## Background
Hospitals want a specialist to see patients at several sites without travelling. They need a telepresence robot: a doctor drives it over the hospital's wireless network, and sees, hears and talks to the patient through it. It has no arms. A supplier will lease 100 a year to hospitals, where nurses and ward technicians look after them.

## Goals
- Move off in any direction without turning first, at 0.9 m/s. Climb 1:12 ramps and cross 8 mm lift sills.
- Show a face about life size, on a picture at least 270 mm wide. Carry its cameras at least 1.4 m up.
- Turn its gaze 150° each way at 75°/s, and tilt it 20° up and 55° down at 45°/s. The tilt must hold without power.
- Run for 6 h at 24 V and 120 W on average. Recharge within 8 h from 100 to 240 V, through an IEC 60320 C14 inlet.
- Stop within 0.5 m on a level floor, also when power fails, and hold on the ramp. Staff must then be able to free it and push it.
- See obstacles on all sides out to 0.7 m, and stop on contact.

## Constraints
- At most 850 mm long, 700 mm wide and 1,850 mm high in any pose; at most 105 kg.
- With the base held, bear 100 N sideways on the head, 150 N forward on the handhold and 200 N from a foot on the edge of its base.
- Standing free, not tip over under 140 N pushed sideways at 1.5 m.
- Keep 25 mm for fingers between the screen and its support at every tilt.
- A cup spilt on top must not reach the electrics.
- A technician must be able to change the batteries with the body standing.

# The design

### What the ward asks of the base
I plan for 95 kg, or 932 N. A 1:12 ramp pulls back with 932 × sin 4.76° = 77 N. Tipping is the harder case: 140 N at 1.5 m is 210 N m, on a base at most 700 mm wide. So weight must lie low and the supports far out.

| Choice | Alternative | Why it loses |
|---|---|---|
| Three driven balls of 127 mm | Two wheels and castors | Must turn before going sideways |
| | Omni wheels with 25 mm rollers | Going sideways, a roller meets an 8 mm sill at 69°; the ball meets it at 29° |
| | Four balls | At 700 mm width they reach 214 mm out: 199 N m, still short, and they need springs to share the floor |
| Lead-acid batteries, 29 kg | Lithium, about 8 kg | The robot drops to 74 kg and loses a fifth of its righting moment |
| Worm for the tilt | Belt and brake | The head falls if the belt breaks |
| Formed shells | Moulded shells | Tools this large don't pay at 100 a year |

### Driving a ball in one direction and freeing it in the other
The balls stand at 302 mm ahead of the pan axis, and 175 mm behind it and 175 mm to each side. Two transmission rollers rest on each. A roller is a frame that turns about the driven axis. It holds a free ball-shaped roller of 48 mm, and a small barrel roller at each pole to close the gaps. Seen from the ball, the two frames run about a quarter turn apart. Guide rollers hold the ball near its equator, and an acetal ring keeps it in.

One motor of 2.4 N m and 420 rpm drives both frames by a 1:1 belt.

- Speed: 44 rad/s × 24 mm = 1.06 m/s at the tread.
- Push: 2.4 N m / 24 mm = 100 N per ball, about 75 N after losses. Sideways, the weakest direction, the three give 1.5 × 75 = 113 N against the ramp's 77 N.
- Brakes: 0.35 N m × 8 / 24 mm = 117 N per ball, so 175 N sideways and 202 N forwards.

The brakes close without current. A hand lever under the grip lifts all three by Bowden cables.

### Keeping it upright
I estimate the centre of gravity at 340 mm up and 31 mm ahead of the pan axis. The line from the front ball to a rear one passes 93 mm from it: 93 mm × 932 N = 87 N m. A push of 60 N on the head therefore lifts a ball. Four acetal skids stand 12 mm off the floor under the flanks and land at about 6°. The lever is then 210 − 35 = 175 mm, or 163 N m.

### Batteries that leave sideways
Two 12 V, 45 Ah batteries lie between the balls on the 8 mm base plate. A 5 mm bridge spans them on two legs and carries a sheet pedestal with the electronics. Struts brace it fore and aft, so its sides stay open. The skirt's lower band and the bumper are split. Eight screws and four nuts free their front halves. With their terminals and stops off, the batteries slide out.

They hold 1,080 Wh, and 6 h at 120 W takes 720 Wh. The 8 A charger returns those 30 Ah in under 4 h, plus the final taper.

### A head that turns, nods and leaves room for fingers
- **Pan:** a hollow shaft in two 6005 bearings, driven 4:1 by a belt. The motor's 60 rpm gives 90°/s. Neck and head, about 8 kg at 150 mm, need 1.1 N m to reach that in 0.25 s; the belt passes 3.5 N m.
- **Tilt:** a one-start worm and a 50-tooth wheel. The motor's 500 rpm gives 60°/s, and 0.3 N m × 50 × 0.4 = 6 N m. Even if the whole 5.5 kg head hung 100 mm out, it would need 5.4 N m. Counterweights reduce that.
- **Neck:** a milled C-shaped arm that passes behind the screen's path.
- **Side push:** 100 N at the camera pod's top puts 44.3 N m on the pan shaft at its upper bearing. The 25/18 mm tube sees 39.5 MPa.
- **Counterweights:** on the outer faces of the head's brackets. Inside them, the 21 mm discs would pass the neck's sides at 5 mm and pinch a finger. The brackets stand 26 mm off the neck and the discs' screws lie flush, so only the round hubs cross that gap.
- **Tilt shaft:** the same 100 N, 110 mm ahead of the shaft and 192 mm above it, bend it with 22 N m. If one end took it all, the 12 mm shaft would see 130 MPa, and perhaps twice that at its keyway. C45 yields above 300 MPa, so the keyway needs a closer sum.

The leads coil loosely four times below the pan shaft, which takes up the pan. They then pass through its 16 mm bushes, so every plug of the head is small enough to follow. A slack loop crosses the tilt axis.

### Seeing, touching and staying dry
Thirty short-range infrared sensors look through windows in skirt and waist, and two longer ones through a pane at the waist. The bumper floats on rubber mounts and trips optical switches after 2.5 to 3.5 mm, depending on the direction. Rests 0.5 mm below its steel hoop take a foot before the switches do. Against spills, a seal closes the neck, the deck's opening stands on a 12 mm plinth, and the charger has a hood.

### Pieces for a hundred robots a year

| Pieces | Material | Process and what it asks |
|---|---|---|
| Base plate | Aluminium 6061-T6 | Laser; small holes drilled and tapped in a jig |
| Bridge, legs, pedestal | Aluminium 5052-H32 | Laser and bend; round corners at the bridge's bends |
| Drive housings, neck arm, worm cradle | Aluminium 6061-T6 | Turned or milled; corners to suit the cutter |
| Free rollers and pole rollers | Stainless steel 420 | Turned, hardened, ground |
| Carriers, journals | Steel C45, nickel-plated | Milled or turned |
| Balls | TPU on aluminium | Moulded oversize, turned true |
| Guide rollers, rings, skids | Acetal | Turned |
| Skirt, bands, torso, cap | ABS V0, 3 mm | Formed and routed; walls lean for release |
| Screen housing, camera pod, neck covers | PA12 | Powder printed, filled and painted |
| Sensor windows | PC | Moulded: 3,000 a year carry a tool |
| Bumpers | Foam on S355 hoops | Foam poured round laser-cut steel |

Motors, belts, bearings, worm wheel, batteries, charger, computer, display, cameras and sensors are bought.

### Building and servicing it
Battery box, bridge and drives go onto the base plate, then the balls from below with their rings. The pedestal comes complete with its electronics. Skirt, pan unit, torso, cap, neck and head follow. Batteries, front bumper and bands come last, so they also come off first.

### Check against the brief

| Target | Verdict |
|---|---|
| Any direction, 0.9 m/s | Met: 1.06 m/s |
| 1:12 ramp | Met: 113 N against 77 N |
| 8 mm sill | To be tested: the skids clear it, but from rest the front ball, which carries about 400 N, needs some 220 N, and the rear pair together some 290 N, so it takes a run-up, whose speed has to be worked out |
| Picture 270 mm wide, cameras 1.4 m up | Met: 304 mm wide; lenses at 1,608 mm, and at 1,414 mm with the head fully down |
| Pan 150° each way, 75°/s | Met: 170° each way, 90°/s |
| Tilt 20° up, 55° down, 45°/s | Met: 27° up, 65° down, 60°/s |
| Tilt holds | To be tested: needs friction above about 0.06 in the worm |
| 6 h, 8 h recharge | Run met when new: 1,080 Wh for 720 Wh. Aged to 80% and at 5 A, some 780 Wh are left, so the time to change them has to be set. Recharge, from 100 to 240 V through a C14 inlet, to be tested: 30 Ah at 8 A take 3.8 h, and the taper comes on top |
| Stop in 0.5 m, hold on ramp | Ramp met: 175 N against 77 N. Stop to be tested: 95 kg at 1.06 m/s against 175 N take 0.30 m, plus the brakes' delay, if the rear balls, which braking unloads, grip at 0.6 |
| Freed and pushed by hand | To be tested: the lever lifts the brakes, but its hand force and the push against the geared motors aren't worked out |
| Obstacles on all sides | Missed: about 270 mm of wall near each rear corner has no window, and on each side of the nose two neighbouring beams of the skirt point 31° apart, which leaves 0.4 m between them at 0.7 m; the pair across the nose is as far apart |
| Stop on contact | Open: braking takes 0.30 m, and the foam outside the hoop is 12 mm thick, so a lower speed near obstacles has to be worked out, then tested |
| Size 850 × 700 × 1,850 mm | Met: 766 × 622 mm; 1,680 mm high, tilted up |
| Mass | Not shown: 95 kg, estimated, is too near the 105 kg allowed; to be weighed |
| Loads on head, handhold, bumper | Head open: 11 N m on a pan belt that passes 3.5 N m. Neck arm, cap screws and bumper hoop to be worked out, then tested |
| 140 N at 1.5 m | Missed: it tips at about 109 N |
| Room for fingers | Not shown: drawn at 66 − 40 = 26 mm between screen and neck, 26 mm between neck and brackets; the printed parts' tolerances have to be added up |
| Spilt cup | To be tested |
| Battery change | Met: body stays up |

Two more weak spots stay open. The pan has no brake: a 100 N sideways push on the screen makes about 11 N m, so the belt may jump and the axis must be homed again. The tilt has no slip clutch. Before release the pan needs a clutch that slips below what the belt bears, and the worm's teeth a sum for a push on the screen's edge.

To be done next. The model that follows has neither of these yet, and both hold up its release:

1. Move the skids out until their line passes more than 210 N m / 932 N + 35 mm = 260 mm from the centre of gravity; a push test must show how much more. A 1:12 ramp can rise (260 − 93) mm / 12 = 14 mm under them there, so their clearance, and the bumper's width within 700 mm, have to be worked out anew.
2. Add windows and range sensors at the rear corners, on the nose and on each side of it. Their number and the inputs they need have to be worked out.

design.py (build123d, millimetres) builds the pieces and their assembly, and ends with product, the parts list, where each made piece names the folder of its shop programs. Its other words: bodies: what moves as one, the first standing still; joins: how the copies of a body hold; joints: a tree, each at 0 in the pose drawn; couples: gears, screws, belts and cables; rolls: how it runs on the floor; cables: drawn only; order: each copy with the way it comes from, and how far; show: about six seconds of the product at work; along: threaded on before the wire is fixed; yearly: how many are made in a year; spec: the ratings, loads, sizes and flows of such a product; drives: what moves each axis; tools: tool points with their payload. Part 1 of 5:

FILE: design.py
"""Hospital telepresence robot on three driven balls, with a pan and tilt head. x is forward, y to its left."""

import math
from collections import defaultdict
from functools import cache

from build123d import *


PAN_POSE = -15
PAN_RANGE, TILT_UP, TILT_DOWN = 170, 27, 65

# Plans of the body: front corner (x, y, radius), rear corner (x, y, radius), bow of front, side and back (0: straight)
BASE_PLAN = ((305, 0, 100), (-175, 168, 108), (0, 750, 1500))
DECK_PLAN = ((305, 0, 30), (-172, 163, 42), (0, 660, 1500))
HIP_PLAN = ((98, 68, 82), (-65, 171, 27), (1500, 900, 0))
WAIST_PLAN = ((40, 112, 48), (-51, 151, 27), (800, 500, 0))
SHOULDER_PLAN = ((42, 125, 58), (-77, 178, 27), (800, 700, 0))
CAP_PLAN = ((42, 125, 58), (-108, 168, 38), (800, 700, 900))
BAND_Z, CREASE_Z, DECK_Z, WAIST_Z, SHOULDER_Z, CAP_TOP = 142, 308, 541, 770, 1172, 1209
SHELL, SHELL_EDGE, SEAM = 3, 6, 0.6  # wall, edge radius and gap of the formed shells
BAND_FLARE, BAND_EDGE, BAND_FLANGE = 3.5, 5, 38
BAND_SPLIT, SPLIT_RUNS = -140, (636, 664)  # the band parts at its widest, with a screw on each side; its front slides off for the batteries
FACET_X, FACET_FLAT, FACET_R, FACET_TURN, FACET_SLOPE = 184, 66, 90, 58, 40
DECK_OPENING, PLINTH, PLINTH_H, PLINTH_DRAFT, PLINTH_EDGES = (130, 256, 12), (148, 274, 21), 12, 8, (2, 4)  # the opening is raised against spills
CAP_ROUND, CAP_HOLE = 48, 53
COLLAR_D, COLLAR_H = 62, 3
COLLAR_SPIGOT, COLLAR_BORE, NECK_SEAL = 6, 40, (30, 47, 7)  # shaft seal DIN 3760 A
GRIP_T, GRIP_SLOTS, GRIP_SLOT = 2, [(-122, y) for y in (-100, -50, 0, 50, 100)], (5, 40)  # air inlet under the overhang
CAP_SCREWS = [(x, side * y) for x, y in ((44, 104), (-50, 76)) for side in (1, -1)]
PANEL_OUTLINE = ((20, 52), (155, 57), (246, 25))  # nose panel: down the facet, half width
PANEL_SCREWS, PANEL_T, PANEL_LAP = [(31, 43), (31, -43), (153, 48), (153, -48), (237, 0)], 1, 17
SEAM_RUNS, SEAM_DROP = (92, 310, 528), 9  # screws under the band's seam: round from the nose, below the seam
SEAM_TAB, TAB_PLAY, TAB_BACK, SKIRT_LEAN = (20, 6, 16, 6), 0.2, 88, 0.3  # width, thickness, reach down and up; two more at the back

# Range sensors: height, and places along the wall from the front centre
SKIRT_ROW, SKIRT_RUNS = 341, [25] + [78 + 64 * k for k in range(9)]
REAR_RUNS = (132, 44)  # two more on each side of the back's middle
WAIST_ROW, WAIST_RUNS = 736, [side * run for run in (112, 178, 244) for side in (1, -1)]
WINDOW, WINDOW_DEEP, WINDOW_WALL, WINDOW_PLAY = (15, 31, 3), 3.7, 1.6, 0.1
SKIRT_PLAY = 0.17  # three or four windows are routed from one side
SENSOR_PITCH, SENSOR_HOLE, SENSOR_EAR, SENSOR_BODY, SENSOR_SCREW = 37, 3.2, 1.5, (13, 29.5, 10), (2.9, 6.5)
NEAR_LENS, FAR_LENS = (8.4, 26, 2.8), (13, 29.5, 11)  # of the sensors for 80 and for 150 cm
SENSOR_DIP, SENSOR_SEAT = 30, (10.5, -20.5)  # behind the leaning skirt the beams fall 13 degrees, to the bumper's top at 80 cm
WINDOW_POCKET, WINDOW_EARS, WINDOW_POST, WINDOW_PILOT = 10, (9, -26, 27), 5.6, (2.4, 6.5)  # ears: width, from, to; posts for the sensor's screws
PANE_DIPS, PANE_SPREAD, PANE_SEAT, HOLDER_RIB, HOLDER_RAIL = (22, 54), 22, 22, (6, 8), (4, 10)  # one beam level, one to the floor 0.85 m ahead
HOLDER_PILOT = (2.3, 7)
WAIST_WINDOW, PANE_PLAY = (88, 30, 3), 0.2  # the play takes the paint, the scatter of the cut and the bond line
SPEAKER_Z, SPEAKER_RING, SPEAKER_SPIGOT, SPEAKER_PROUD, SPEAKER_BAFFLE = 1020, 165, 148, 9, 6
SPEAKER_CUT, SPEAKER_PITCH = 93, 81.5  # 102 mm loudspeaker
GRILLE_D, GRILLE_T, GRILLE_SUNK, GRILLE_HOLE, GRILLE_PITCH = 145, 1.2, 2, 3, 6
KNOB_Z, KNOB_RUN, KNOB_HOLE = 1110, -66, 7.3

# Back of the torso: (across, height)
INLET_SPOT, STOP_SPOT, SWITCH_SPOT, RELEASE_SPOT, FAN_SPOT, BAY_SPOT = (0, 590), (70, 1050), (-70, 1050), (0, 1130), (0, 930), (0, 700)
INLET_CUT, STOP_HOLE, SWITCH_HOLE, FAN_PITCH = (27.5, 32), 22.3, 20, 71.5  # IEC 60320 C14, 22 mm button, 80 mm fan
VENT_SLOTS, VENT_W = [(-27, 44), (-18, 60), (-9, 68), (0, 72), (9, 68), (18, 60), (27, 44)], 5
BAY, BAY_PITCH = (220, 110, 52), 150
HOOK_SPOT, HOOK_STEM, HOOK_HEAD, HOOK_THREAD = (-110, 960), (12, 32), (22, 5), 10  # for a headset: diameters and lengths
RELEASE_HOLE, RELEASE_PITCH, RELEASE_CASE, RELEASE_LEVER = 28, 40, (50, 64, 28), (20, 8, 58)  # hand lever that lifts the three brakes
RELEASE_PIVOT, RELEASE_ARM, RELEASE_SWING, BOWDEN_D, BOWDEN_PITCH = (-5, -22), 12, 20, 4, 8

# Base plate, bumper and posts
PLATE_Z, PLATE_T, PLATE_INSET = 78, 8, 14
PLATE_TOP = PLATE_Z + PLATE_T
MOUNT_RUNS, MOUNT_INSET, MOUNT_D, MOUNT_H, MOUNT_STUD, SENSOR_RUN, SENSOR_INSET = (264, 578), 34, 20, 20, 18, 24, 26
HOOP_Z, HOOP_T, HOOP_OUT, HOOP_IN = PLATE_TOP + MOUNT_H, 6, 22, 2
LUGS, LUG_INSET = ((62, 16), (116, -11)), 44  # width, and run of its middle past the mount
REST_D, REST_THREAD, REST_GAP, REST_RUN, REST_INSET = 12, 10, 0.5, 39, 28  # a foot presses the hoop onto its rests, 4 mm above the switches
TONGUE, TONGUE_RUN, TONGUE_BACK, TONGUE_REST = (30, 32), 150, 50, 22  # width and inset; place from the nose and from the back; inset of its rest
BUMPER_TRIP, TRIP_WINDOW = 2.5, (10, 16, 2)  # travel until a window of the hoop comes over its switch
BUMPER_LOW, BUMPER_STEP, BUMPER_TOP, BUMPER_OUT, BUMPER_TIER, BUMPER_IN = 45, 80, 139, 34, 27, 6
BUMPER_SPLIT, LINK_HOLES, LINK_W, LINK_T = -60, (32, 54), 20, 4  # it parts behind the batteries; two links tie its front to the rear mounts
POST_RUN, POST_BACK, POST_INSET, POST_D, POST_THREAD, POST_PEG = 185, 120, 26, 12, 12, (6, 5)  # clear of the batteries' way out
POST_L = CREASE_Z - SHELL - PLATE_TOP
SKID_RUNS, SKID_INSET, SKID_D, SKID_NOSE, SKID_CLEAR, SKID_SINK = (340, 540), 32, 36, 6, 12, (18.5, 25)  # they land when it leans 6 degrees, and pass a 10 mm sill

# Ball drive; its x is the driven axis and points outward
BALL_D, CORE_D, CORE_PIN, CORE_PIN_R = 127, 114, 3, 18
BALL_Z = BALL_D / 2
BALL_SPOTS = {"front": (302, 0, 0), "left": (-175, 175, 120), "right": (-175, -175, 240)}  # x, y, heading
ROLLER_R, ROLLER_FACE, ROLLER_SPREAD = 24, 19, 29  # transmission roller: radius, pole face, half the distance of the two
ROLLER_Z = BALL_Z + math.sqrt((BALL_Z + ROLLER_R) ** 2 - ROLLER_SPREAD**2)
POLE_Z, POLE_L, POLE_PIN, POLE_POCKET = 16.5, 18.4, (4, 24), (16, 19.1, 3)
NEEDLE_D, NEEDLE_L, POLE_SEAL, SEAL_SUNK, POLE_WASHER = 7, 7, (8, 2), 0.1, (9.5, 4.1, 0.25)  # two cages K4x7x7 between sealing rings G4x8x2; the washers take the thrust
PRIMARY_EDGE, POLE_EDGE, CARRIER_EDGE = 2, 1, 2  # what rolls on the tread is rounded, and the rest keeps 1.4 mm under it
POLE_FLOOR = 2 * POLE_Z - ROLLER_R - 0.5
CARRIER_D, ARM_Z, ARM_T, ARM_W, ARM_WAIST, ARM_SCREW, BLOCK_T = 25, 19.5, 3, 18, 10, 29, 8
ARM_DOWEL, ARM_DOWEL_Y = (3, 8), 6
CARRIER_JOURNAL, CARRIER_SHOULDER = 16.99, 19.5  # the journal slides in its 6803 (g6): the outer ring turns and is pressed, the inner one stands
BEARING_Z, SPACER_BORE, SPACER_RIM = 1, 17.2, (23.4, 1)  # half the room between the two 6803; the spacer's rim centres it in the roller until the journals are in
ARM_END = ARM_SCREW + BLOCK_T / 2
BAY_END = 36  # half the room between the rollers' bearings
JOURNAL_D, JOURNAL_SHOULDER, JOURNAL_END, PULLEY_X = 10, 13, 68, 47
FLANGE_D, FLANGE_T, HOUSING_D, SPIGOT_D, SPIGOT_H, BALL_ROOM = 170, 10, 136, 130, 4, 126  # a ball that a sill knocks aside meets its acetal ring first
HOUSING_STEP, HOUSING_H, HOUSING_WALL, ROLLER_ROOM = 32, 78, 10, 114
UPRIGHT_T, UPRIGHT_H, UPRIGHT_Y, UPRIGHT_SCREWS, UPRIGHT_DOWEL = 10, 136, 62.5, (-20, 10), -5
GUIDE_R, GUIDE_D, GUIDE_L, GUIDE_PIN, GUIDE_BORE, GUIDE_DROP = 73.55, 20, 24.5, 6, 6.1, 19
FORK, FORK_GAP, FORK_BRIDGE, FORK_SCREW = (16, 45, 36), 25, 7, 17.5
RING_D, RING_TIP, RING_H, RING_LAND, RING_BORE, RING_SEAT, RING_COUNTERBORE = 168, 128, 20, 5, (125, 101), 6, 9
WIPER_SEAT, WIPER_D, WIPER_T, WIPER_BORE, WIPER_PLATE_BORE = (163, 1.8), 162.5, 1, 118, 123  # the lip presses 0.3 into the tread
MOTOR_D, MOTOR_L, MOTOR_FLANGE, MOTOR_BOSS, MOTOR_PCD, MOTOR_SLOT = 60, 186, 12, 32, 70, 3  # the screws of the square flange stand clear of pulley and belt
BRAKE_PIVOT, BRAKE_ARM, BRAKE_LEVER, BRAKE_STOP = (36, -148), 45, (6, 8), (22, 38)  # hand release on the motor, and the stop for its cable's sheath
DRIVE_TEETH, DRIVE_BELT, PAN_TEETH, PAN_BELT = 28, 350, (80, 20), 300
MOTOR_RISE = math.sqrt(((DRIVE_BELT - 5 * DRIVE_TEETH) / 2 - ROLLER_SPREAD) ** 2 - ROLLER_SPREAD**2)
HTD = {5: (0.572, 1.17, 2.16, 3.2), 3: (0.381, 0.8, 1.28, 2)}  # pitch: land under the pitch line, back over it, groove depth and width
BELT_W, PULLEY_HUB, PULLEY_FLANGE, PULLEY_FACE = 9, 8, 1.5, 11
PULLEY_L, BELT_MID = PULLEY_HUB + 2 * PULLEY_FLANGE + PULLEY_FACE, PULLEY_HUB + PULLEY_FLANGE + PULLEY_FACE / 2

# Batteries and frame
BATTERY, BATTERY_X, BATTERY_GAP, BOX_T, BOX_WALL = (197, 165, 170), 43.5, 10, 1.5, 110
BATTERY_TOP = PLATE_TOP + BOX_T + BATTERY[2]
BATTERY_Y, POST_SPOT, POST_H = BATTERY[1] + BATTERY_GAP / 2, (72, 50), 4
FUSE, FUSE_EAR, FUSE_LEAD, FUSE_SPOT = (24, 56, 26), 12, 12, (128, 52)  # covered holder on the bridge, under the nose panel
BOX_SCREW, ROD_X, CLAMP, SOCKET_HOLE = 30, 70, (164, 70, 15), 22
CLAMP_SPACER, CLAMP_LIFT, CLAMP_BUFFER = (BATTERY_GAP, 1.5), 1, (18, 6.4, 5)  # the batteries lift the clamp off its spacers, against rubber washers of 6
BATTERY_STOP, STOP_SCREWS = (120, 28, 30), (45, 18)  # length, foot, height; screws along it and out from the battery
SHEET = 3  # frame sheet, bent at a radius of one thickness
PEDESTAL_BACK, PEDESTAL_FRONT, PEDESTAL_Y, PEDESTAL_TOP, PEDESTAL_TAB = -55, 48, 120, 1158, 32
BRIDGE_T, CHEEK_IN, BRIDGE_RELIEF = 5, 12, 5  # the bridge's sheet; its cheeks end short of the legs, in round corners that carry the pedestal
BRIDGE_BEND, CHEEK_PLAY = 1.25 * BRIDGE_T, 0.25  # play each side of the pedestal, which its screws draw up
BRIDGE_X, BRIDGE_Y, BRIDGE_TOP, BRIDGE_FOOT, CHEEK = (-62, 149), PEDESTAL_Y + CHEEK_PLAY + BRIDGE_T, 293, 28, (66, 20)  # cheek: height at the pedestal and at the front
BRIDGE_LAP, LEG_W, LEG_TOP, LEG_HOLES, LEG_FOOT = 38, 216, BRIDGE_TOP - 12, [(y, BRIDGE_TOP - 25) for y in (-95, 0, 95)], (16, 95)  # foot screws: out from the leg, along it
STRUT_W, STRUT_TAB, STRUT_REACH, STRUT_FOOT, STRUT_SCREW = 30, (12, 17), 88, 26, 15  # tab: above and below its screw
FOOT_SPOTS, EARTH_SPOT = [(x, BRIDGE_TOP + z) for x in (-36, 24) for z in (22, 52)], (-35, 560)
TOP_SCREWS = [(x, side * 100) for x in (-38, 20) for side in (1, -1)]
WEB_X = PEDESTAL_FRONT - SHEET
BRACKET, BRACKET_HOLES, BRACKET_DECK, BRACKET_TORSO = (36, 45, 85), (58, 76), (11, 24), 36
BLOCK_LEVELS, BLOCK = (600, 1110), (30, 60, 146)  # bonded blocks: height, length, inner face
AMPLIFIER, AMPLIFIER_Z, AMPLIFIER_PITCH, AMPLIFIER_HOLES = (72, 129, 25), 387, 75, 120
CHARGER, CHARGER_Z, CHARGER_HOLES = (110, 200, 50), 407, (90, 186)
HOOD, HOOD_Z, HOOD_FALL, HOOD_HOLES = (62, 210, 20), 512, 9, (184, 12)  # drip hood over the charger: reach, width, flange
COMPUTER, COMPUTER_Z, COMPUTER_HOLES = (190, 170, 55), 690, (204, 130)
BOARD, BOARD_R, BOARD_T, BOARD_STANDOFF, POWER_Z, MOTION_Z = (160, 100), 3, 1.6, 12, 525, 860
POWER_HOLES, MOTION_HOLES = ([(x, side * y) for x, y in ((-75, 45), middle, (75, 45)) for side in (1, -1)] for middle in ((13, 45), (0, 29)))
MAIN_FUSE = (-61, -20)
WEB_GROMMETS = [(99, 482), (99, 950)]
POWER_PLUGS = {"battery": (-56, -37), "left drive": (32, -37), "front drive": (47, -37), "right drive": (62, -37), "charger": (-73, -34), "switch": (-60, 39), "head": (-20, 39), "computer": (0, 39), "fan": (26, 39), "motion": (40, 39), "stop": (58, 39)}
POWER_PLUGS |= {"inhibit": (63, 29), "left brake": (50, 20), "front brake": (59, 20), "right brake": (68, 20)}
MOTION_PLUGS = {"supply": (-60, -38), "left drive": (-38, -40), "front drive": (-14, -40), "right drive": (10, -40), "serial": (32, -40), "bumper": (55, -40), "pan": (-56, 40), "home": (-34, 40), "tilt": (-12, 40), "left skirt": (14, 39), "right skirt": (38, 39), "waist": (59, 39)}

# Pan unit
TOP_PLATE, TOP_T = (120, 250), 8
TOP_Z = PEDESTAL_TOP + TOP_T
PAN_LOW, PAN_HIGH, PAN_D, PAN_FLANGE, PAN_FLANGE_T, PAN_PCD = 1132, 1200, 72, 98, 6, 85
SHAFT_BORE, SHAFT_HEAD, SHAFT_TOP, SHAFT_TAIL, WHEEL_SEAT, WHEEL_Z = 18, 30, 1226, 1098, 22, 1123
STOP_R, STOP_PIN, STOP_SUNK, WHEEL_FLAT = 30.5, (5, 30), 17, 10.4  # the two pins meet 0.6 degrees past each end of the range
PAN_CENTRES = 68.96  # for the 300 belt on 80 and 20 teeth
PAN_MOTOR_Z, PAN_BRACKET, PAN_BRACKET_HOLES = 1089, (69, 50, 50), (30, 34)
HOME_Z, SENSOR_H, SENSOR_TAB, HOME_WINDOW = 1122, 15.5, 11, (13, 9)
CLIP_Z, CLIP_D, CLIP_SCREW, CLIP_LEGS, CLIP_SPACER = 940, 10, 13, 1.8, 35  # P-clip that holds the fixed end of the leads' coil
COIL_R, COIL_TURNS, COIL_PITCH, COIL_Z = 32, 4, 12, (952, 1090)  # the coil opens and closes by an eighth as the head pans
GEAR_MOTOR_D, GEAR_MOTOR_BOSS, GEAR_MOTOR_PCD, GEAR_MOTOR_SHAFT, BOSS_H = 36, 22, 28, 8, 2.5

# Neck, about the tilt axis: corners (x, z, radius) of its side view; the screen keeps over 25 mm from it at every tilt, for fingers
TILT_Z, NECK_W, NECK_EDGE, COVER = 1445, 62, 12, 2.5
NECK_FOOT = CAP_TOP + COLLAR_H + 1 - TILT_Z
NECK_OUTLINE = ((42, -265, 0), (42, -200, 30), (-96, -200, 70), (-130, -104, 15), (-53, -40, 15), (65, -40, 40), (7, 74, 14), (-27, 74, 40), (-175, -51, 45), (-165, -150, 55), (-113, -217, 55), (-45, -231, 0), (-45, -265, 0))
ARM_INSET, ARM_WALL, ARM_BACK, ARM_FACE, ARM_FOOT = 4, 3.5, -23, 19, -216
SPINE, SPINE_CORNER = 10, (-SHAFT_HEAD / 2, -90)  # behind and below this corner the arm's floor is so much thicker, against twist
NECK_SCREWS, FOOT_SCREW_Z = [(3, 62), (-133, -128), (25, -223)], -225
NECK_COUNTERBORE, NECK_SLOT = 6.2, 1.6  # the two lower screws lie in slots toward the top one, which take up the covers' shrinkage
WHEEL_ROOM, LID_D, LID_T, LID_R, LID_ANGLES, TILT_SPAN, TILT_BOSS = 57, 72, 4, 32, (30, -60, -140), 14, 28
WORM_SLOPE, WORM_D, WORM_L, WHEEL_TEETH, WHEEL_FACE, MODULE, BACKLASH = 40, 16, 24, 50, 10, 1, 0.15
WORM_CENTRES = (WORM_D + MODULE * WHEEL_TEETH) / 2
WORM_LEAD = math.degrees(math.atan(MODULE / WORM_D))
WORM_HUB, WORM_TAIL, WORM_SCREW, WORM_NOSE, WORM_END, WORM_THREAD = 17, 29.6, 23, 24, 31.8, 11  # along the worm from its middle
WORM_NECK, WORM_BORE, WHEEL_LAND, TILT_SHAFT, WORM_JOURNAL = 13, 17, 14.5, 11.99, 9.99  # both slide in their bearings (g6)
WHEEL_D, HOB_D = 53, 22  # over the rims of the throat; pitch diameter of the hob
PEG, PEG_R, PEG_ANGLE, PEG_SLOT = (6, 30), 18, 90, (7, 6)  # the wheel's peg stops in the lid 1.6 degrees past each end of the range
CRADLE_W, CRADLE_BACK, CRADLE_NOSE, CRADLE_FRONT, CRADLE_WALL, CRADLE_POST, CRADLE_SCREWS = 36, 34, 22.5, 32, 6, 15, (-18, -2, 14)
MOTOR_SCREWS = (30, 120, 210)  # round the worm; the driver reaches them through the post
KEEPER_T, KEEPER_PITCH, POCKET_IN, POCKET_END = 1.5, 23, 11, 37  # plate over the worm's bearing; the arm's pocket
TILT_SWITCH_R, TILT_SWITCH_H = 18.5, 6.5
LANE = (52, 66)  # cable way beside the worm, from the tilt axis
LANE_GROMMET, LANE_GROMMET_T, LANE_SLOT = 20, 5, (4.5, 15)  # place along the worm; width and end of its slot
TILT_D, HUB_Y, HUB_D, HUB_FLANGE, HUB_PCD, HUB_SCREW, WHEEL_PIN = 12, (33, 51, 57), 22, 38, 29, 41, 9  # the head's brackets stay 26 mm off the neck, for fingers
KEY, KEY_Y, KEY_SUNK, KEY_WAY, COVER_HOLE = (4, 20), 43.5, 2.5, 1.8, 16  # DIN 6885 A; the neck's covers pass over the keys

# Head, about the tilt axis
SCREEN, SCREEN_R, SCREEN_Z, SCREEN_FRONT, SCREEN_SEAM, SCREEN_BACK = (342, 268), 16, -4, 110, 86, 66
PICTURE, PICTURE_RISE = (306, 230), 3
DISPLAY, DISPLAY_BACK, VESA, SIDE_SCREW = (326, 252, 24.5), 82, 75, (97, 80)  # VESA 75
SCREEN_TOP = SCREEN_Z + SCREEN[1] / 2
HEAD_WEB, WEIGHT_SPOT, WEIGHT_D, WEIGHT_T, WEIGHT_EDGE, WEIGHT_PITCH = (-53, 45), (-56, -12), 60, 21, 1.5, 22
HEAD_INLET, DISPLAY_PORTS = (70, 62, 20), (16, -7)  # cable opening: height, width, depth; supply and video across it
VIDEO_SHELL, VIDEO_FLANGE, JACK_PITCH, JACKSCREW = (16.3, 7.9, 6), (30.8, 12.5, 1), 25, (2.85, 4.8, 0.635)  # DE-15 with 4-40 UNC posts
ADAPTER, ADAPTER_L = (18, 11, 6), 17.5  # stays on the DE-15, and takes the video lead's small latching plug
ROUND_PLUG, SMALL_PLUG, CAMERA_PLUG, CAMERA_HOLE = 9, (12, 6), (12, 8), 16  # each plug of the head passes through the pan shaft's bushes
POD, POD_R, POD_BACK, POD_SEAM = (146, 62), 24, -38, 96
LENS_Y, LENS_Z = 39, SCREEN_TOP + 33
ZOOM_RING, WIDE_RING = (66, 46, 18), (54, 42, 6)  # outside, bore, proud
POD_FOOT, POD_SCREWS, CAMERA_SCREWS, FACE_SCREW = (60, 38, 5), (20, 108), (12, 42), 89
ZOOM_CAMERA, WIDE_CAMERA = (88, 44, 46), (70, 42, 30)
MIC_D, MIC_L, MIC_X = 14, 52, 10
MIC_Z = SCREEN_TOP + POD[1] + MIC_D / 2 + 1.5
AERIAL_SPOT, AERIAL_L, AERIAL_LEAN, AERIAL_STUD = (78, 62), 150, 25, 6.35  # SMA socket

# Bought units
DRIVE_MOTOR = (MOTOR_D, MOTOR_L, MOTOR_BOSS, MOTOR_PCD, 5, JOURNAL_D)
PAN_MOTOR, TILT_MOTOR = ((GEAR_MOTOR_D, long, GEAR_MOTOR_BOSS, GEAR_MOTOR_PCD, 3, GEAR_MOTOR_SHAFT) for long in (110.5, 90))
PULLEY_HUBS, SHAFT_OUT = (32, 40, 16), 20  # of drive pulley, pan wheel and pan pulley; shaft of the small gear motors
BOOT, BOOT_WALL, BOOT_NECK, BOOT_GRIP = (10, 37), 1.2, 13, 0.08  # behind the wall: from, to
ROD_L, PLUG, KNOB_LIFT, STOP_DEEP, SWITCH_DEEP, INLET_DEEP, FAN_T, LENS_X, AERIAL_OUT = 200, 6, 0.6, 47, 22, 32, 25, 110, 16
RING_TERMINALS = {4: (4.3, 8.5, 0.8, 7.8, 4, 4.8), 6: (6.4, 12, 1, 13, 5.6, 6.2)}  # hole, ring, thickness, neck, barrel and its length
SLEEVES, CLIP_BAND, CLIP_LINER = {4: (4.9, 10.5), 6: (6.7, 13.5)}, (12, 0.8, 19, 1.5), (1.5, 14.4, 5.3, 285)  # band: width, thickness, end, bend; liner: thickness, width, run, arc
AMPLIFIER_PLUGS = [(-20, 42), (20, 42), (-20, -42), (20, -42)]  # supply, command, motor, encoder

HEADS = {  # diameter, height and key of each screw's head
    "ISO4762": {3: (5.5, 3, 2.5), 4: (7, 4, 3), 5: (8.5, 5, 4), 6: (10, 6, 5)},
    "ISO7380": {3: (5.7, 1.65, 2), 4: (7.6, 2.2, 2.5), 5: (9.5, 2.75, 3), 6: (10.5, 3.3, 4)},
    "ISO10642": {3: (6.7, 1.86, 2)},
    "ISO4026": {4: (4, 0, 2)},
    "TAPPING": {2.9: (5.5, 2.4, 2), 3.5: (6.6, 2.9, 2.5)},
    "UNC": {2.85: (5.4, 1.5, 1.6)},
}
BEARINGS = {"6803": (17, 26, 5, 19.9), "6000": (10, 26, 8, 15.1), "6005": (25, 47, 12, 32), "6801": (12, 21, 5, 14.9)}  # bore, outside, width, inner ring
SHOULDER_BORE = {"6803": 24, "6000": 22, "6005": 42, "6801": 18}
NUT_H, WAVE_T, LARGE_WASHER = 3.2, 0.5, (18, 6.4, 1.6)  # M4 nut; spring washer, pressed flat; ISO 7093 M6
PITCH = {3: 0.5, 4: 0.7, 5: 0.8, 6: 1}
CLEAR = {3: 3.4, 4: 4.5, 5: 5.5, 6: 6.6}
CLINCH = {3: (4.2, 6.3, 1.5), 4: (5.4, 7.9, 2), 5: (6.4, 8.7, 2), 6: (8.7, 11, 4)}  # hole, body, height
LEAD_IN, TIGHT, PRESS, SLIP = 0.5, 0.01, 0.02, 0.03  # chamfer; press of a bearing's ring (k5 shaft, K7 seat); undersize of a pin's hole (N7); play of a hub
SIDES = (1, -1)
CUT = Mode.SUBTRACT
UP, DOWN = (Align.CENTER, Align.CENTER, Align.MIN), (Align.CENTER, Align.CENTER, Align.MAX)


# ---------------------------------------------------------------- features


def facing(origin, normal, right=None):
    """A place whose z points along the normal."""
    return Location(Plane(origin=origin, z_dir=normal, x_dir=right))


def step(d, z0, z1, mode=Mode.ADD):
    """A round step along z."""
    with Locations((0, 0, min(z0, z1))):
        Cylinder(d / 2, abs(z1 - z0), align=UP, mode=mode)


def brick(x, y, z, mode=Mode.ADD):
    """A box between limits."""
    with Locations((sum(x) / 2, sum(y) / 2, sum(z) / 2)):
        Box(abs(x[1] - x[0]), abs(y[1] - y[0]), abs(z[1] - z[0]), mode=mode)


def bearing_seat(number):
    """Diameter and depth of the bore that a bearing is pressed into."""
    return BEARINGS[number][1] - TIGHT, BEARINGS[number][2]


def drilled(places, d, depth):
    with Locations(*places):
        Cylinder(d / 2, depth, align=DOWN, mode=CUT)


def tapped(places, m, depth):
    """Blind threads; the core hole goes three pitches deeper."""
    drilled(places, m, depth)
    drilled(places, m - PITCH[m], depth + 3 * PITCH[m])


def lead_in(part, *rounds, size=LEAD_IN):
    """Chamfers the circular edges given as (diameter, z)."""
    circles = part.edges().filter_by(GeomType.CIRCLE)
    chamfer([e for e in circles for d, z in rounds if abs(2 * e.radius - d) < 1e-3 and abs(e.arc_center.Z - z) < 1e-3 and abs(e.normal().Z) > 0.99], size)


def eased(places, d):
    """Lead-ins at the mouths of bores."""
    with Locations(*places):
        Cone(d / 2 - LEAD_IN, d / 2 + LEAD_IN, 2 * LEAD_IN, align=DOWN, mode=CUT)


def up(places, z):
    return [at * Pos(0, 0, z) for at in places]


def grid(w, h, z=0):
    return [Pos(i * w / 2, j * h / 2, z) for i in SIDES for j in SIDES]


def circle_of(d, angles, z=0):
    return [Rot(0, 0, a) * Pos(d / 2, 0, z) for a in angles]


def rounded(corners, plane=Plane.XY):
    """A polygon of corners (x, y, radius)."""
    with BuildSketch(plane) as sketch:
        Polygon(*[c[:2] for c in corners], align=None)
        for x, y, r in corners:
            if r:
                fillet(sketch.vertices().sort_by_distance((x, y, 0))[0], r)
    return sketch.sketch


def folded(path, t, plane, start, end, radius=None):
    """A strip of sheet along the middle line path, bent at that radius or else at t, from start to end along the plane's normal."""
    radius = radius or t
    ways = [(Vector(b) - Vector(a)).normalized() for a, b in zip(path, path[1:])]
    corners = []
    for side in SIDES:
        row = []
        for k, point in enumerate(path):
            before, after = ways[max(k - 1, 0)], ways[min(k, len(ways) - 1)]
            shift = (before + after) / (1 + before.dot(after)) * side * t / 2
            turn = before.cross(after).Z * side
            row.append((point[0] - shift.Y, point[1] + shift.X, 0 if abs(turn) < 1e-6 else radius if turn > 0 else radius + t))
        corners += row[::side]
    with BuildPart() as strip:
        extrude(rounded(corners, plane.offset(start)), amount=end - start, dir=plane.z_dir)
    return strip.part


# ---------------------------------------------------------------- plans and walls of the body


def plan_arcs(plan, inset=0.0):
    """The plan as tangent arcs (start, middle, end), anticlockwise from the nose."""
    front, rear, (front_bow, side_bow, rear_bow) = plan
    corners = [front, rear, (rear[0], -rear[1], rear[2])] + [(front[0], -front[1], front[2])] * bool(front[1])
    spans = []
    for a, b, bow in zip(corners, corners[1:] + corners[:1], (side_bow, rear_bow, side_bow, front_bow)):
        p, q = Vector(a[:2]), Vector(b[:2])
        way, gap = (q - p).normalized(), (q - p).length
        inward = Vector(-way.Y, way.X)
        if bow:
            along = (gap**2 + (bow - a[2]) ** 2 - (bow - b[2]) ** 2) / (2 * gap)
            centre = p + way * along + inward * math.sqrt((bow - a[2]) ** 2 - along**2)
            first, last = (p - centre).normalized(), (q - centre).normalized()
            middle = centre + (first + last).normalized() * (bow - inset)
        else:
            first, last, middle = -inward, -inward, (p + q) / 2 - inward * (a[2] - inset)
        spans.append((first, last, (p + first * (a[2] - inset), middle, q + last * (b[2] - inset))))
    arcs = []
    for k, (x, y, r) in enumerate(corners):
        come, go = spans[k - 1][1], spans[k][0]
        arcs += [tuple(Vector(x, y) + way * (r - inset) for way in (come, (come + go).normalized(), go)), spans[k][2]]
    return arcs[-1:] + arcs[:-1] if front[1] else arcs


def arc_edge(start, middle, end):
    straight = ((start + end) / 2 - middle).length < 1e-6
    return Edge.make_line(start, end) if straight else Edge.make_three_point_arc(start, middle, end)


def section(plan, z, inset=0.0):
    return Face(Wire([arc_edge(*(p + Vector(0, 0, z) for p in arc)) for arc in plan_arcs(plan, inset)]))


@cache
def wall_points(lower, upper, z):
    """The left half of the wall between two levels (plan, z) at height z: run from the nose, point, normal."""
    share, rows, run = (z - lower[1]) / (upper[1] - lower[1]), [], 0
    for k, arcs in enumerate(zip(plan_arcs(lower[0]), plan_arcs(upper[0]))):
        low, high = (arc_edge(*arc) for arc in arcs)
        for f in (i / 200 for i in range(100 * (k == 0), 200)):
            a, b = low @ f + Vector(0, 0, lower[1]), high @ f + Vector(0, 0, upper[1])
            point, along = a + (b - a) * share, (low % f) * low.length * (1 - share) + (high % f) * high.length * share
            run += (point - rows[-1][1]).length if rows else 0
            rows.append((run, point, along.cross(b - a).normalized()))
            if point.X < 0 and point.Y < 1e-6:
                return rows


def on_wall(lower, upper, z, run):
    """A place on the wall, z outward and y upward, so far round from the nose; a negative run goes to the right."""
    _, point, normal = min(wall_points(lower, upper, z), key=lambda row: abs(row[0] - abs(run)))
    point, normal = (Vector(v.X, math.copysign(1, run) * v.Y, v.Z) for v in (point, normal))
    return facing(point, normal, Vector(0, 0, 1).cross(normal))


def on_base(run, inset, z):
    """An upright place inside the base's outline; its y points inward."""
    wall = on_wall((BASE_PLAN, 0), (BASE_PLAN, 1), 0, run)
    return Pos(0, 0, z) * wall * Pos(0, 0, -inset) * Rot(-90, 0, 0)


def on_back(across, z):
    """A place on the flat back of the torso, z outward."""
    (a, low), (b, high) = (HIP, WAIST) if z < WAIST_Z else (WAIST, SHOULDER)
    x0, x1 = a[1][0] - a[1][2], b[1][0] - b[1][2]
    return facing((x0 + (x1 - x0) * (z - low) / (high - low), -across, z), (low - high, 0, x1 - x0), (0, -1, 0))


def on_web(across, z):
    """A place inside the pedestal's web, facing back."""
    return facing((WEB_X, -across, z), (-1, 0, 0), (0, -1, 0))


def routed(places, along):
    """The middles of windows in the wall, facing the way that the router comes from."""
    return [facing((at * Pos(0, 0, -SHELL / 2)).position, along, Plane(at).x_dir - along * Plane(at).x_dir.dot(along)) for at in places]


def skirt_routes():
    """The skirt's windows in groups of one direction; that of each at the nose is square to that of the other side's quarter."""
    normal, rows = lambda at: Plane(at).z_dir, SKIRT_ROWS
    routes = {"back": routed(rows["left"][-2:] + rows["right"][:-3:-1], normal(on_wall(CREASE, DECK, SKIRT_ROW, SKIRT_BACK)))}
    for side, other in (("left", "right"), ("right", "left")):
        routes |= {f"{side} {name}": routed(rows[side][k - 1 : k + 2], normal(rows[side][k])) for name, k in (("bow", 2), ("flank", 5), ("quarter", 8))}
        quarter, nose = normal(rows[side][8]), normal(rows[other][0])
        routes[other + " nose"] = routed(rows[other][:1], (nose - quarter * nose.dot(quarter)).normalized())
    return routes


CREASE, DECK, HIP, WAIST, SHOULDER = (BASE_PLAN, CREASE_Z), (DECK_PLAN, DECK_Z), (HIP_PLAN, DECK_Z), (WAIST_PLAN, WAIST_Z), (SHOULDER_PLAN, SHOULDER_Z)
SKIRT_BACK, BASE_BACK = wall_points(CREASE, DECK, SKIRT_ROW)[-1][0], wall_points((BASE_PLAN, 0), (BASE_PLAN, 1), 0)[-1][0]
SKIRT_ROWS = {name: [on_wall(CREASE, DECK, SKIRT_ROW, side * run) for run in SKIRT_RUNS + [SKIRT_BACK - run for run in REAR_RUNS]] for name, side in zip(("left", "right"), SIDES)}
WAIST_WINDOWS = [on_wall(HIP, WAIST, WAIST_ROW, run) for run in WAIST_RUNS]
WAIST_PANE, SPEAKER, KNOB = on_wall(HIP, WAIST, WAIST_ROW, 0), on_wall(WAIST, SHOULDER, SPEAKER_Z, 0), on_wall(WAIST, SHOULDER, KNOB_Z, KNOB_RUN)
BEHIND_WINDOW = Pos(0, *SENSOR_SEAT) * Rot(SENSOR_DIP, 0, 0)
BEHIND_PANE = [Pos(-side * PANE_SPREAD, 0, 0) * Rot(dip, 0, 0) * Pos(0, 0, -PANE_SEAT) * Rot(0, 0, 90) for side, dip in zip(SIDES, PANE_DIPS)]
HOLDER = WAIST_PANE * Pos(0, 0, -SHELL)
SENSOR_EARS = [Pos(0, side * SENSOR_PITCH / 2, 0) for side in SIDES]
SEAM_TABS = [on_base(side * run, 0, CREASE_Z) for run in (*SEAM_RUNS, *SPLIT_RUNS, BASE_BACK - TAB_BACK) for side in SIDES]
SEAM_SCREW = Rot(-math.degrees(math.atan(BAND_FLARE / (CREASE_Z - BAND_Z))), 0, 0) * facing((0, 0, -SEAM_DROP), (0, -1, 0))
FACET = Pos(FACET_X, 0, DECK_Z) * Rot(0, FACET_SLOPE, 0)
INLET, STOP, SWITCH, RELEASE, FAN, BACK_BAY, HOOK = (on_back(*spot) for spot in (INLET_SPOT, STOP_SPOT, SWITCH_SPOT, RELEASE_SPOT, FAN_SPOT, BAY_SPOT, HOOK_SPOT))
RELEASE_HOLES = [Pos(side * RELEASE_PITCH / 2, 0, 0) for side in SIDES]
DECK_BRACKETS = [Rot(0, 0, turn) * Pos(0, PEDESTAL_Y, DECK_Z - SHELL) for turn in (0, 180)]
DECK_SCREWS = [at * Pos(side * BRACKET_DECK[0], BRACKET_DECK[1], SHELL) for at in DECK_BRACKETS for side in SIDES]
TORSO_BRACKETS = [on_back(-side * PEDESTAL_Y, z) * Pos(0, 0, -SHELL) * Rot(0, 0, side * 90) for z in BLOCK_LEVELS for side in SIDES]
TORSO_SCREWS = [at * Pos(0, BRACKET_TORSO, SHELL) for at in TORSO_BRACKETS]
BRACKET_SCREWS = [at * facing((0, SHEET, -down), (0, 1, 0)) for at in DECK_BRACKETS + TORSO_BRACKETS for down in BRACKET_HOLES]
MOUNTS = [on_base(side * run, MOUNT_INSET, PLATE_TOP) for run in MOUNT_RUNS for side in SIDES]
BUMPER_SENSORS = [on_base(side * (run + SENSOR_RUN), SENSOR_INSET, PLATE_TOP) * Rot(0, 0, 90) for run in MOUNT_RUNS for side in SIDES]
TONGUE_RUNS = [side * run for run in (TONGUE_RUN, BASE_BACK - TONGUE_BACK) for side in SIDES]
RESTS = [on_base(side * (run + REST_RUN), REST_INSET, PLATE_TOP) for run in MOUNT_RUNS for side in SIDES] + [on_base(run, TONGUE_REST, PLATE_TOP) for run in TONGUE_RUNS]
POSTS = [on_base(side * run, POST_INSET, PLATE_TOP) for run in (POST_RUN, BASE_BACK - POST_BACK) for side in SIDES]
LINKS = [mount * Pos(0, 0, MOUNT_H + HOOP_T) * Rot(0, 0, turn) for mount, turn in zip(MOUNTS[2:], (180, 0))]  # x forward from the mount's stud
LINK_SCREWS = [link * Pos(x, 0, 0) for link in LINKS for x in LINK_HOLES]
SKIDS = [on_base(side * run, SKID_INSET, SKID_CLEAR) for run in SKID_RUNS for side in SIDES]
DRIVES = [Pos(x, y, 0) * Rot(0, 0, heading) for x, y, heading in BALL_SPOTS.values()]
CORE_PINS = [Rot(flip, 0, turn) for flip in (0, 180) for turn in (60, 180, 300)]
FORKS = circle_of(2 * GUIDE_R, (0, 90, 180, 270))
FORK_SCREWS = [fork * Pos(0, side * FORK_SCREW, 0) for fork in FORKS for side in SIDES]
CORNERS = (45, 135, 225, 315)
AMPLIFIERS = [on_web(k * AMPLIFIER_PITCH, AMPLIFIER_Z) for k in (0, -1, 1)]
AMPLIFIER_SCREWS = [at * Pos(0, side * AMPLIFIER_HOLES / 2, 0) for at in AMPLIFIERS for side in SIDES]
ON_CHARGER = facing((PEDESTAL_FRONT, 0, CHARGER_Z), (1, 0, 0), (0, 1, 0))
CHARGER_SCREWS = [ON_CHARGER * at for at in grid(*CHARGER_HOLES)]
HOOD_SCREWS = [ON_CHARGER * Pos(side * HOOD_HOLES[0] / 2, HOOD_Z + HOOD_HOLES[1] - CHARGER_Z, 0) for side in SIDES]
COMPUTER_SCREWS = [on_web(0, COMPUTER_Z) * at for at in grid(*COMPUTER_HOLES)]
BOARD_SCREWS = [on_web(0, z) * Pos(x, y) for z, holes in ((POWER_Z, POWER_HOLES), (MOTION_Z, MOTION_HOLES)) for x, y in holes]
PAN_BRACKET_SCREWS = [on_web(side * PAN_BRACKET_HOLES[0] / 2 - PAN_CENTRES, PAN_MOTOR_Z - PAN_BRACKET_HOLES[1]) for side in SIDES]
HOME_SENSOR, CLIP_FOOT = on_web(0, HOME_Z) * Pos(0, 0, -SHEET - 2), on_web(CLIP_SCREW, CLIP_Z)
WORM = Rot(0, 90 - WORM_SLOPE, 0) * Pos(-WORM_CENTRES, 0, 0)  # z along the worm, x toward the wheel
CRADLE_HOLES = [facing((0, -ARM_FACE, z), (0, -1, 0)) for z in CRADLE_SCREWS]
LEFT, RIGHT, FORWARD, BACKWARD = facing((0, 0, 0), (0, 1, 0), (1, 0, 0)), facing((0, 0, 0), (0, -1, 0), (1, 0, 0)), facing((0, 0, 0), (1, 0, 0), (0, 1, 0)), facing((0, 0, 0), (-1, 0, 0), (0, -1, 0))
LID_HOLES = circle_of(2 * LID_R, [-a for a in LID_ANGLES])
TILT_SWITCH = LEFT * circle_of(2 * TILT_SWITCH_R, [PEG_ANGLE - TILT_UP], -ARM_FACE)[0] * Rot(0, 0, -90)  # sees the wheel's peg before it meets its stop
KEYS = [Pos(TILT_D / 2 - KEY_SUNK, 0, side * KEY_Y) * FORWARD * Rot(0, 0, 90) for side in SIDES]
ARM_DOWELS = [Pos(side * ARM_SCREW, side * ARM_DOWEL_Y, ARM_Z + ARM_T) for side in SIDES]
HUB_HOLES = circle_of(HUB_PCD, (0, 120, 240))
FLIP = Rot(180, 0, 0)
LEGS = [Pos(x, 0, PLATE_TOP) * Rot(0, 0, turn) for x, turn in zip(BRIDGE_X, (180, 0))]  # x outward from the outer face
LEG_SCREWS, LEG_FEET = [Pos(BRIDGE_T, y, z - PLATE_TOP) * FORWARD for y, z in LEG_HOLES], [Pos(LEG_FOOT[0], side * LEG_FOOT[1], SHEET) for side in SIDES]
STRUTS, STRUT_HOLE = [LEGS[1] * Pos(0, y, 0) for y, _ in LEG_HOLES[::2]], Pos(STRUT_REACH + STRUT_SCREW, 0, SHEET)
ON_FUSE, FUSE_HOLES = Pos(*FUSE_SPOT, BRIDGE_TOP), [Pos(0, side * (FUSE[1] + FUSE_EAR) / 2, 0) for side in SIDES]
FOOT_SCREWS = [Pos(x, side * BRIDGE_Y, z) * way for side, way in zip(SIDES, (LEFT, RIGHT)) for x, z in FOOT_SPOTS]
EARTH = Pos(EARTH_SPOT[0], -PEDESTAL_Y, EARTH_SPOT[1]) * LEFT * Rot(0, 0, 180)
BATTERY_POSTS = [Pos(side * POST_SPOT[0], POST_SPOT[1], BATTERY[2] + POST_H) for side in SIDES]
BATTERY_STOPS = [Pos(BATTERY_X, 0, PLATE_TOP) * Rot(0, 0, turn) * Pos(0, BATTERY_Y, 0) for turn in (0, 180)]
STOP_HOLES = [Pos(side * STOP_SCREWS[0], STOP_SCREWS[1], SHEET) for side in SIDES]
CHARGER_PLUGS = [facing((-CHARGER[0] / 2, y, 30), (-1, 0, 0), (0, 0, 1)) for y in (78, 40)]  # mains, 24 V
COMPUTER_PLUGS = {name: facing((x, COMPUTER[1] / 2, 40), (0, 1, 0), (1, 0, 0)) for name, x in (("left aerial", -60), ("video", -31), ("camera", -4), ("right aerial", 20), ("serial", 54), ("audio", 80))}
COMPUTER_PLUGS["supply"] = facing((0, -COMPUTER[1] / 2, 40), (0, -1, 0), (1, 0, 0))
DRIVE_PLUG, CAMERA_HOLE_X = facing((0, 0.45 * MOTOR_D - 2, 11 - MOTOR_L), (0, 1, 0), (1, 0, 0)), -19
DISPLAY_PLUGS = [Pos(DISPLAY_BACK, y, HEAD_INLET[0]) * BACKWARD for y in DISPLAY_PORTS]
JACK_POSTS = [Pos(side * JACK_PITCH / 2, 0, VIDEO_SHELL[2]) for side in SIDES]
BRAKE_HINGE, RELEASE_HINGE = (facing((0, *pivot), (-1, 0, 0), (0, 0, 1)) for pivot in (BRAKE_PIVOT, RELEASE_PIVOT))  # x along the lever, which is pulled toward y
BATTERIES = [Pos(BATTERY_X, 0, PLATE_TOP + BOX_T) * Rot(0, 0, turn) * Pos(0, (BATTERY[1] + BATTERY_GAP) / 2, 0) for turn in (0, 180)]
FRONT_LEFT, REAR_LEFT, REAR_RIGHT, FRONT_RIGHT = (Pos((battery * post).position) for battery in BATTERIES for post in BATTERY_POSTS)
BATTERY_LUGS = [REAR_LEFT * Rot(0, 0, 180), REAR_RIGHT * Rot(0, 0, 180), FRONT_RIGHT, FRONT_LEFT]
NECK = Pos(0, 0, TILT_Z) * Rot(0, 0, PAN_POSE)
WORM_TURN = (90 + 180 - WORM_SLOPE - 180 / WHEEL_TEETH) % (360 / WHEEL_TEETH) * WHEEL_TEETH  # brings a gap of the worm to a tooth of the wheel


# ---------------------------------------------------------------- shells


def band_body(wall):
    with BuildPart() as body:
        loft([section(BASE_PLAN, BAND_Z, wall - BAND_FLARE), section(BASE_PLAN, CREASE_Z - wall, wall)], ruled=True)
        fillet(body.edges().group_by(Axis.Z)[-1], BAND_EDGE - wall)
    return body.part


def on_half(places, side):
    """Those of the places that belong to the front (1) or rear (-1) band."""
    return [at for at in places if side * (at.position.X - BAND_SPLIT) > 0]


def band_opening(side):
    """What a band's flange leaves open: the middle, and the ways of the skirt's tabs and the posts' pegs as the band slides on."""
    end, half, flat = BAND_SPLIT - side * BAND_FLANGE, SEAM_TAB[0] / 2 + 3, lambda at: tuple(at.position)[:2]
    with BuildSketch() as opening:
        add(section(BASE_PLAN, 0, BAND_FLANGE))
        for tab in on_half(SEAM_TABS, side):
            ahead = -side * math.copysign(half, tab.position.Y)
            inner, first, last = (flat(tab * Pos(x, y)) for x, y in ((ahead, BAND_FLANGE + 5), (ahead, SHELL - TAB_PLAY), (-ahead, SHELL - TAB_PLAY)))
            add(rounded([(*inner, 0), (*first, 2.5), (*last, 2.5), (end, last[1], 0), (end, 0, 0)]))
        for x, y in map(flat, on_half(POSTS, side)):
            SlotCenterPoint(((x + end) / 2, y), (x, y), POST_PEG[0] + 2 * TAB_PLAY)
    return opening.sketch


def band_half(side):
    with BuildPart() as band:
        add(band_body(0))
        add(band_body(SHELL), mode=CUT)
        split(bisect_by=Plane((BAND_SPLIT + side * SEAM / 2, 0, 0), z_dir=(side, 0, 0)))
        extrude(Pos(0, 0, CREASE_Z) * band_opening(side), amount=2 * SHELL, both=True, mode=CUT)
        drilled([at * SEAM_SCREW * Pos(0, 0, 1) for at in on_half(SEAM_TABS, side)], CLEAR[3], SHELL + 2)
    return band.part


@cache
def make_skirt_band():
    return band_half(1)


@cache
def make_rear_band():
    return band_half(-1)


@cache
def make_seam_tab():  # bonded into the skirt; reaches through the band's flange and takes its screw
    wide, thick, down, rise = SEAM_TAB
    inner, glued, lean = SHELL + thick, SHELL + TAB_PLAY, SKIRT_LEAN * rise
    with BuildPart() as tab:
        with BuildSketch(Plane.YZ):
            Polygon((SHELL, -down), (inner, -down), (inner, 0), (glued + lean + SHELL, rise), (glued + lean, rise), (glued, 0), (SHELL, -1), align=None)
        extrude(amount=wide / 2, both=True)
        chamfer(tab.edges().group_by(Axis.Z)[0], 1)
        drilled([SEAM_SCREW], 4, inner + 1)
    return tab.part


def facet_plan(wall):
    """What the nose facet leaves of the deck: a flat front with flanks that turn back round the hip."""
    front, r = FACET_X - 1.55 * wall, FACET_R - 0.85 * wall
    with BuildSketch(Plane.XY.offset(DECK_Z)) as plan:
        with BuildLine():
            Line((front, 0), (front, FACET_FLAT))
            flank = JernArc((front, FACET_FLAT), (0, 1), r, FACET_TURN)
            tail = PolarLine(flank @ 1, 1000, direction=flank % 1)
            Line(tail @ 1, ((tail @ 1).X, 0))
            mirror(about=Plane.XZ)
        make_face()
    return plan.sketch


def plinth_body(wall):  # on the deck, inside the torso
    (w, h, r), (root, edge), inset = PLINTH, PLINTH_EDGES, wall * math.tan(math.radians(45 - PLINTH_DRAFT / 2))
    with BuildPart() as body:
        with BuildSketch():
            RectangleRounded(w - 2 * inset, h - 2 * inset, r - inset)
        extrude(amount=PLINTH_H, taper=PLINTH_DRAFT)
        with BuildSketch():
            RectangleRounded(w + 2 * root, h + 2 * root, r + root)
        extrude(amount=-1)
        fillet(body.faces().filter_by(Plane.XY).sort_by(Axis.Z)[1].inner_wires()[0].edges(), root + wall)
        fillet(body.edges().group_by(Axis.Z)[-1], edge - wall)
    return body.part

@cache
def skirt_body(wall):
    with BuildPart() as body:
        loft([section(plan, z, 1.04 * wall) for plan, z in (CREASE, DECK)], ruled=True)
        extrude(facet_plan(wall), amount=420, dir=Plane(FACET).x_dir, mode=Mode.INTERSECT)
        if wall:
            split(bisect_by=Plane.XY.offset(DECK_Z - wall), keep=Keep.BOTTOM)
        walls = [face for face in body.faces() if face.bounding_box().min.Z > CREASE_Z + 1]
        creases = [e for e in body.edges() if any(e.is_same(o) for face in walls for o in face.edges())]
        fillet([e for e in creases if not is_smooth(body.part, e)], SHELL_EDGE - wall)
        add(Pos(0, 0, DECK_Z - wall) * plinth_body(wall))
    return body.part


def is_smooth(solid, edge):
    a, b = (face.normal_at(edge @ 0.5) for face in solid.faces() if any(edge.is_same(e) for e in face.edges()))
    return a.dot(b) > 0.999


def panel_outline(inset=0):
    with BuildSketch() as outline:
        add(rounded([(s, y, 8) for s, y in PANEL_OUTLINE] + [(s, -y, 8) for s, y in PANEL_OUTLINE[::-1]]))
        if inset:
            offset(amount=-inset, kind=Kind.INTERSECTION)
            fillet(outline.vertices(), 5)
    return outline.sketch


def window_cuts(places, size, play=WINDOW_PLAY):
    with BuildSketch(*[Plane(at) for at in places]) as cuts:
        RectangleRounded(size[0] + 2 * play, size[1] + 2 * play, size[2] + play)
    return cuts.sketch


@cache
def make_skirt():
    with BuildPart() as skirt:
        add(skirt_body(0))
        add(skirt_body(SHELL), mode=CUT)
        extrude(window_cuts(sum(skirt_routes().values(), []), WINDOW, SKIRT_PLAY), amount=2 * SHELL, both=True, mode=CUT)
        with BuildSketch(Plane.XY.offset(DECK_Z + PLINTH_H)):
            RectangleRounded(*DECK_OPENING)
        extrude(amount=2 * SHELL, both=True, mode=CUT)
        drilled(DECK_SCREWS, CLEAR[4], 2 * SHELL)
        extrude(FACET * panel_outline(PANEL_LAP), amount=2 * SHELL, both=True, mode=CUT)  # hatch under the nose panel
        drilled([FACET * Pos(s, y, 1) for s, y in PANEL_SCREWS], 4, 2 * SHELL)
    return skirt.part


@cache
def make_nose_panel():
    with BuildPart() as panel:
        extrude(panel_outline(), amount=PANEL_T, dir=(0, 0, 1))
        drilled([Pos(s, y, PANEL_T) for s, y in PANEL_SCREWS], CLEAR[3], PANEL_T)
    return panel.part


@cache
def torso_body(wall):
    with BuildPart() as body:
        loft([section(plan, z, wall) for plan, z in (HIP, WAIST, SHOULDER)], ruled=True)
    return body.part


def seam_line(side):
    """(x, z) of the seam's front (1) or back (-1) edge, which follows the widest line of the torso."""
    return [(plan[1][0] + side * SEAM / 2, z) for plan, z in (HIP, WAIST, SHOULDER)]


def torso_half(side):
    with BuildPart() as half:
        add(torso_body(0))
        add(torso_body(SHELL), mode=CUT)
        with BuildSketch(Plane.XZ):
            line = seam_line(side)
            Polygon((line[0][0], DECK_Z - 10), *line, (line[-1][0], SHOULDER_Z + 10), (-side * 300, SHOULDER_Z + 10), (-side * 300, DECK_Z - 10), align=None)
        extrude(amount=300, both=True, mode=CUT)
    return half.part


@cache
def make_torso_front():
    with BuildPart() as front:
        add(torso_half(1))
        extrude(window_cuts(WAIST_WINDOWS, WINDOW), amount=2 * SHELL, both=True, mode=CUT)
        extrude(window_cuts([WAIST_PANE], WAIST_WINDOW, PANE_PLAY), amount=2 * SHELL, both=True, mode=CUT)
        drilled([SPEAKER * Pos(0, 0, 5)], SPEAKER_SPIGOT + 0.4, 20)
        drilled([KNOB * Pos(0, 0, 1)], KNOB_HOLE, 2 * SHELL)
    return front.part


def vent_slots():
    with BuildSketch() as vents:
        for height, length in VENT_SLOTS:
            with Locations((0, height)):
                SlotOverall(length, VENT_W)
    return vents.sketch


@cache
def make_torso_back():
    with BuildPart() as back:
        add(torso_half(-1))
        screws = TORSO_SCREWS + [FAN * at for at in grid(FAN_PITCH, FAN_PITCH)] + [BACK_BAY * Pos(side * BAY_PITCH / 2, 0, 0) for side in SIDES]
        drilled(up(screws + [HOOK] + [RELEASE * at for at in RELEASE_HOLES], 1), CLEAR[4], SHELL + 2)
        drilled([STOP * Pos(0, 0, 1)], STOP_HOLE, SHELL + 2)
        drilled([SWITCH * Pos(0, 0, 1)], SWITCH_HOLE, SHELL + 2)
        drilled([RELEASE * Pos(0, 0, 1)], RELEASE_HOLE, SHELL + 2)
        extrude(FAN * vent_slots(), amount=2 * SHELL, both=True, mode=CUT)
        with BuildSketch(Plane(INLET).offset(1)):
            RectangleRounded(*INLET_CUT, 2)
        extrude(amount=-SHELL - 2, mode=CUT)
    return back.part


def cap_sections(wall, turns=(4, 18, 34, 50, 64, 76, 86)):
    """The cap's edge is a quarter of an ellipse; its corners keep a least radius as they move in."""
    rise, first, last = CAP_TOP - SHOULDER_Z - SEAM, math.radians(turns[0]), math.radians(turns[-1])
    sections = []
    for turn in map(math.radians, turns):
        inset = CAP_ROUND * (math.cos(first) - math.cos(turn)) / (math.cos(first) - math.cos(last))
        z = SHOULDER_Z + SEAM + rise * (math.sin(turn) - math.sin(first)) / (math.sin(last) - math.sin(first))
        normal = Vector(math.cos(turn) / CAP_ROUND, math.sin(turn) / rise).normalized()
        (fx, fy, fr), (rx, ry, rr), bows = CAP_PLAN
        moved = 0.45 * inset
        plan = ((fx - moved, fy - moved, fr), (rx + moved, ry - moved, rr), bows)
        sections.append(section(plan, z - wall * normal.Y * (turn > first), inset - moved + wall * normal.X))
    return sections


@cache
def cap_body(wall):
    with BuildPart() as body:
        loft(cap_sections(wall))
    return body.part


@cache
def make_shoulder_cap():
    with BuildPart() as cap:
        add(cap_body(0))
        add(cap_body(SHELL), mode=CUT)
        drilled([Pos(0, 0, CAP_TOP + 1)], CAP_HOLE, 2 * SHELL)
        drilled([Pos(x, y, CAP_TOP + 1) for x, y in CAP_SCREWS], CLEAR[4], 2 * SHELL)
    return cap.part


@cache
def make_neck_collar():
    """Stands above what is spilt on the cap, and holds the pan shaft's seal."""
    _, seat, wide = NECK_SEAL
    with BuildPart() as collar:
        step(COLLAR_D, 0, COLLAR_H)
        step(CAP_HOLE - 0.2, -COLLAR_SPIGOT, 0)
        step(COLLAR_BORE, -COLLAR_SPIGOT, COLLAR_H, CUT)
        step(seat, COLLAR_H - wide - 0.3, COLLAR_H, CUT)
        lead_in(collar, (COLLAR_D, COLLAR_H), (seat, COLLAR_H), (CAP_HOLE - 0.2, -COLLAR_SPIGOT))
    return collar.part


@cache
def make_grip_plate():  # closes the cap's overhang from below
    with BuildPart() as plate:
        with BuildSketch():
            add(section(CAP_PLAN, 0, SHELL + 0.25))
            split(bisect_by=Plane.YZ.offset(SHOULDER_PLAN[1][0]), keep=Keep.BOTTOM)
            add(section(SHOULDER_PLAN, 0, SHELL), mode=CUT)
            offset(amount=-2)
            offset(amount=2)
            with Locations(*GRIP_SLOTS):
                SlotOverall(*GRIP_SLOT[::-1], rotation=90, mode=CUT)
        extrude(amount=GRIP_T)
    return plate.part


def torso_block(bracket):  # bonded into the front shell; takes the screw that closes the torso
    with BuildPart() as block:
        brick((-BLOCK[0] / 2, BLOCK[0] / 2), (BLOCK[2] - PEDESTAL_Y, 100), (-SHEET - BLOCK[1], -SHEET))
        brick((-BLOCK[0], BLOCK[0]), (0, BLOCK[2] - PEDESTAL_Y + 16), (-SHEET - BLOCK[1], -SHEET - 20), CUT)
        add(bracket.inverse() * torso_body(SHELL + 0.1), mode=Mode.INTERSECT)
        drilled([Pos(0, BRACKET_TORSO, -SHEET)], 5, 10)
    return block.part


@cache
def make_lower_left_block():
    return torso_block(TORSO_BRACKETS[0])


@cache
def make_lower_right_block():
    return torso_block(TORSO_BRACKETS[1])


@cache
def make_upper_left_block():
    return torso_block(TORSO_BRACKETS[2])


@cache
def make_upper_right_block():
    return torso_block(TORSO_BRACKETS[3])
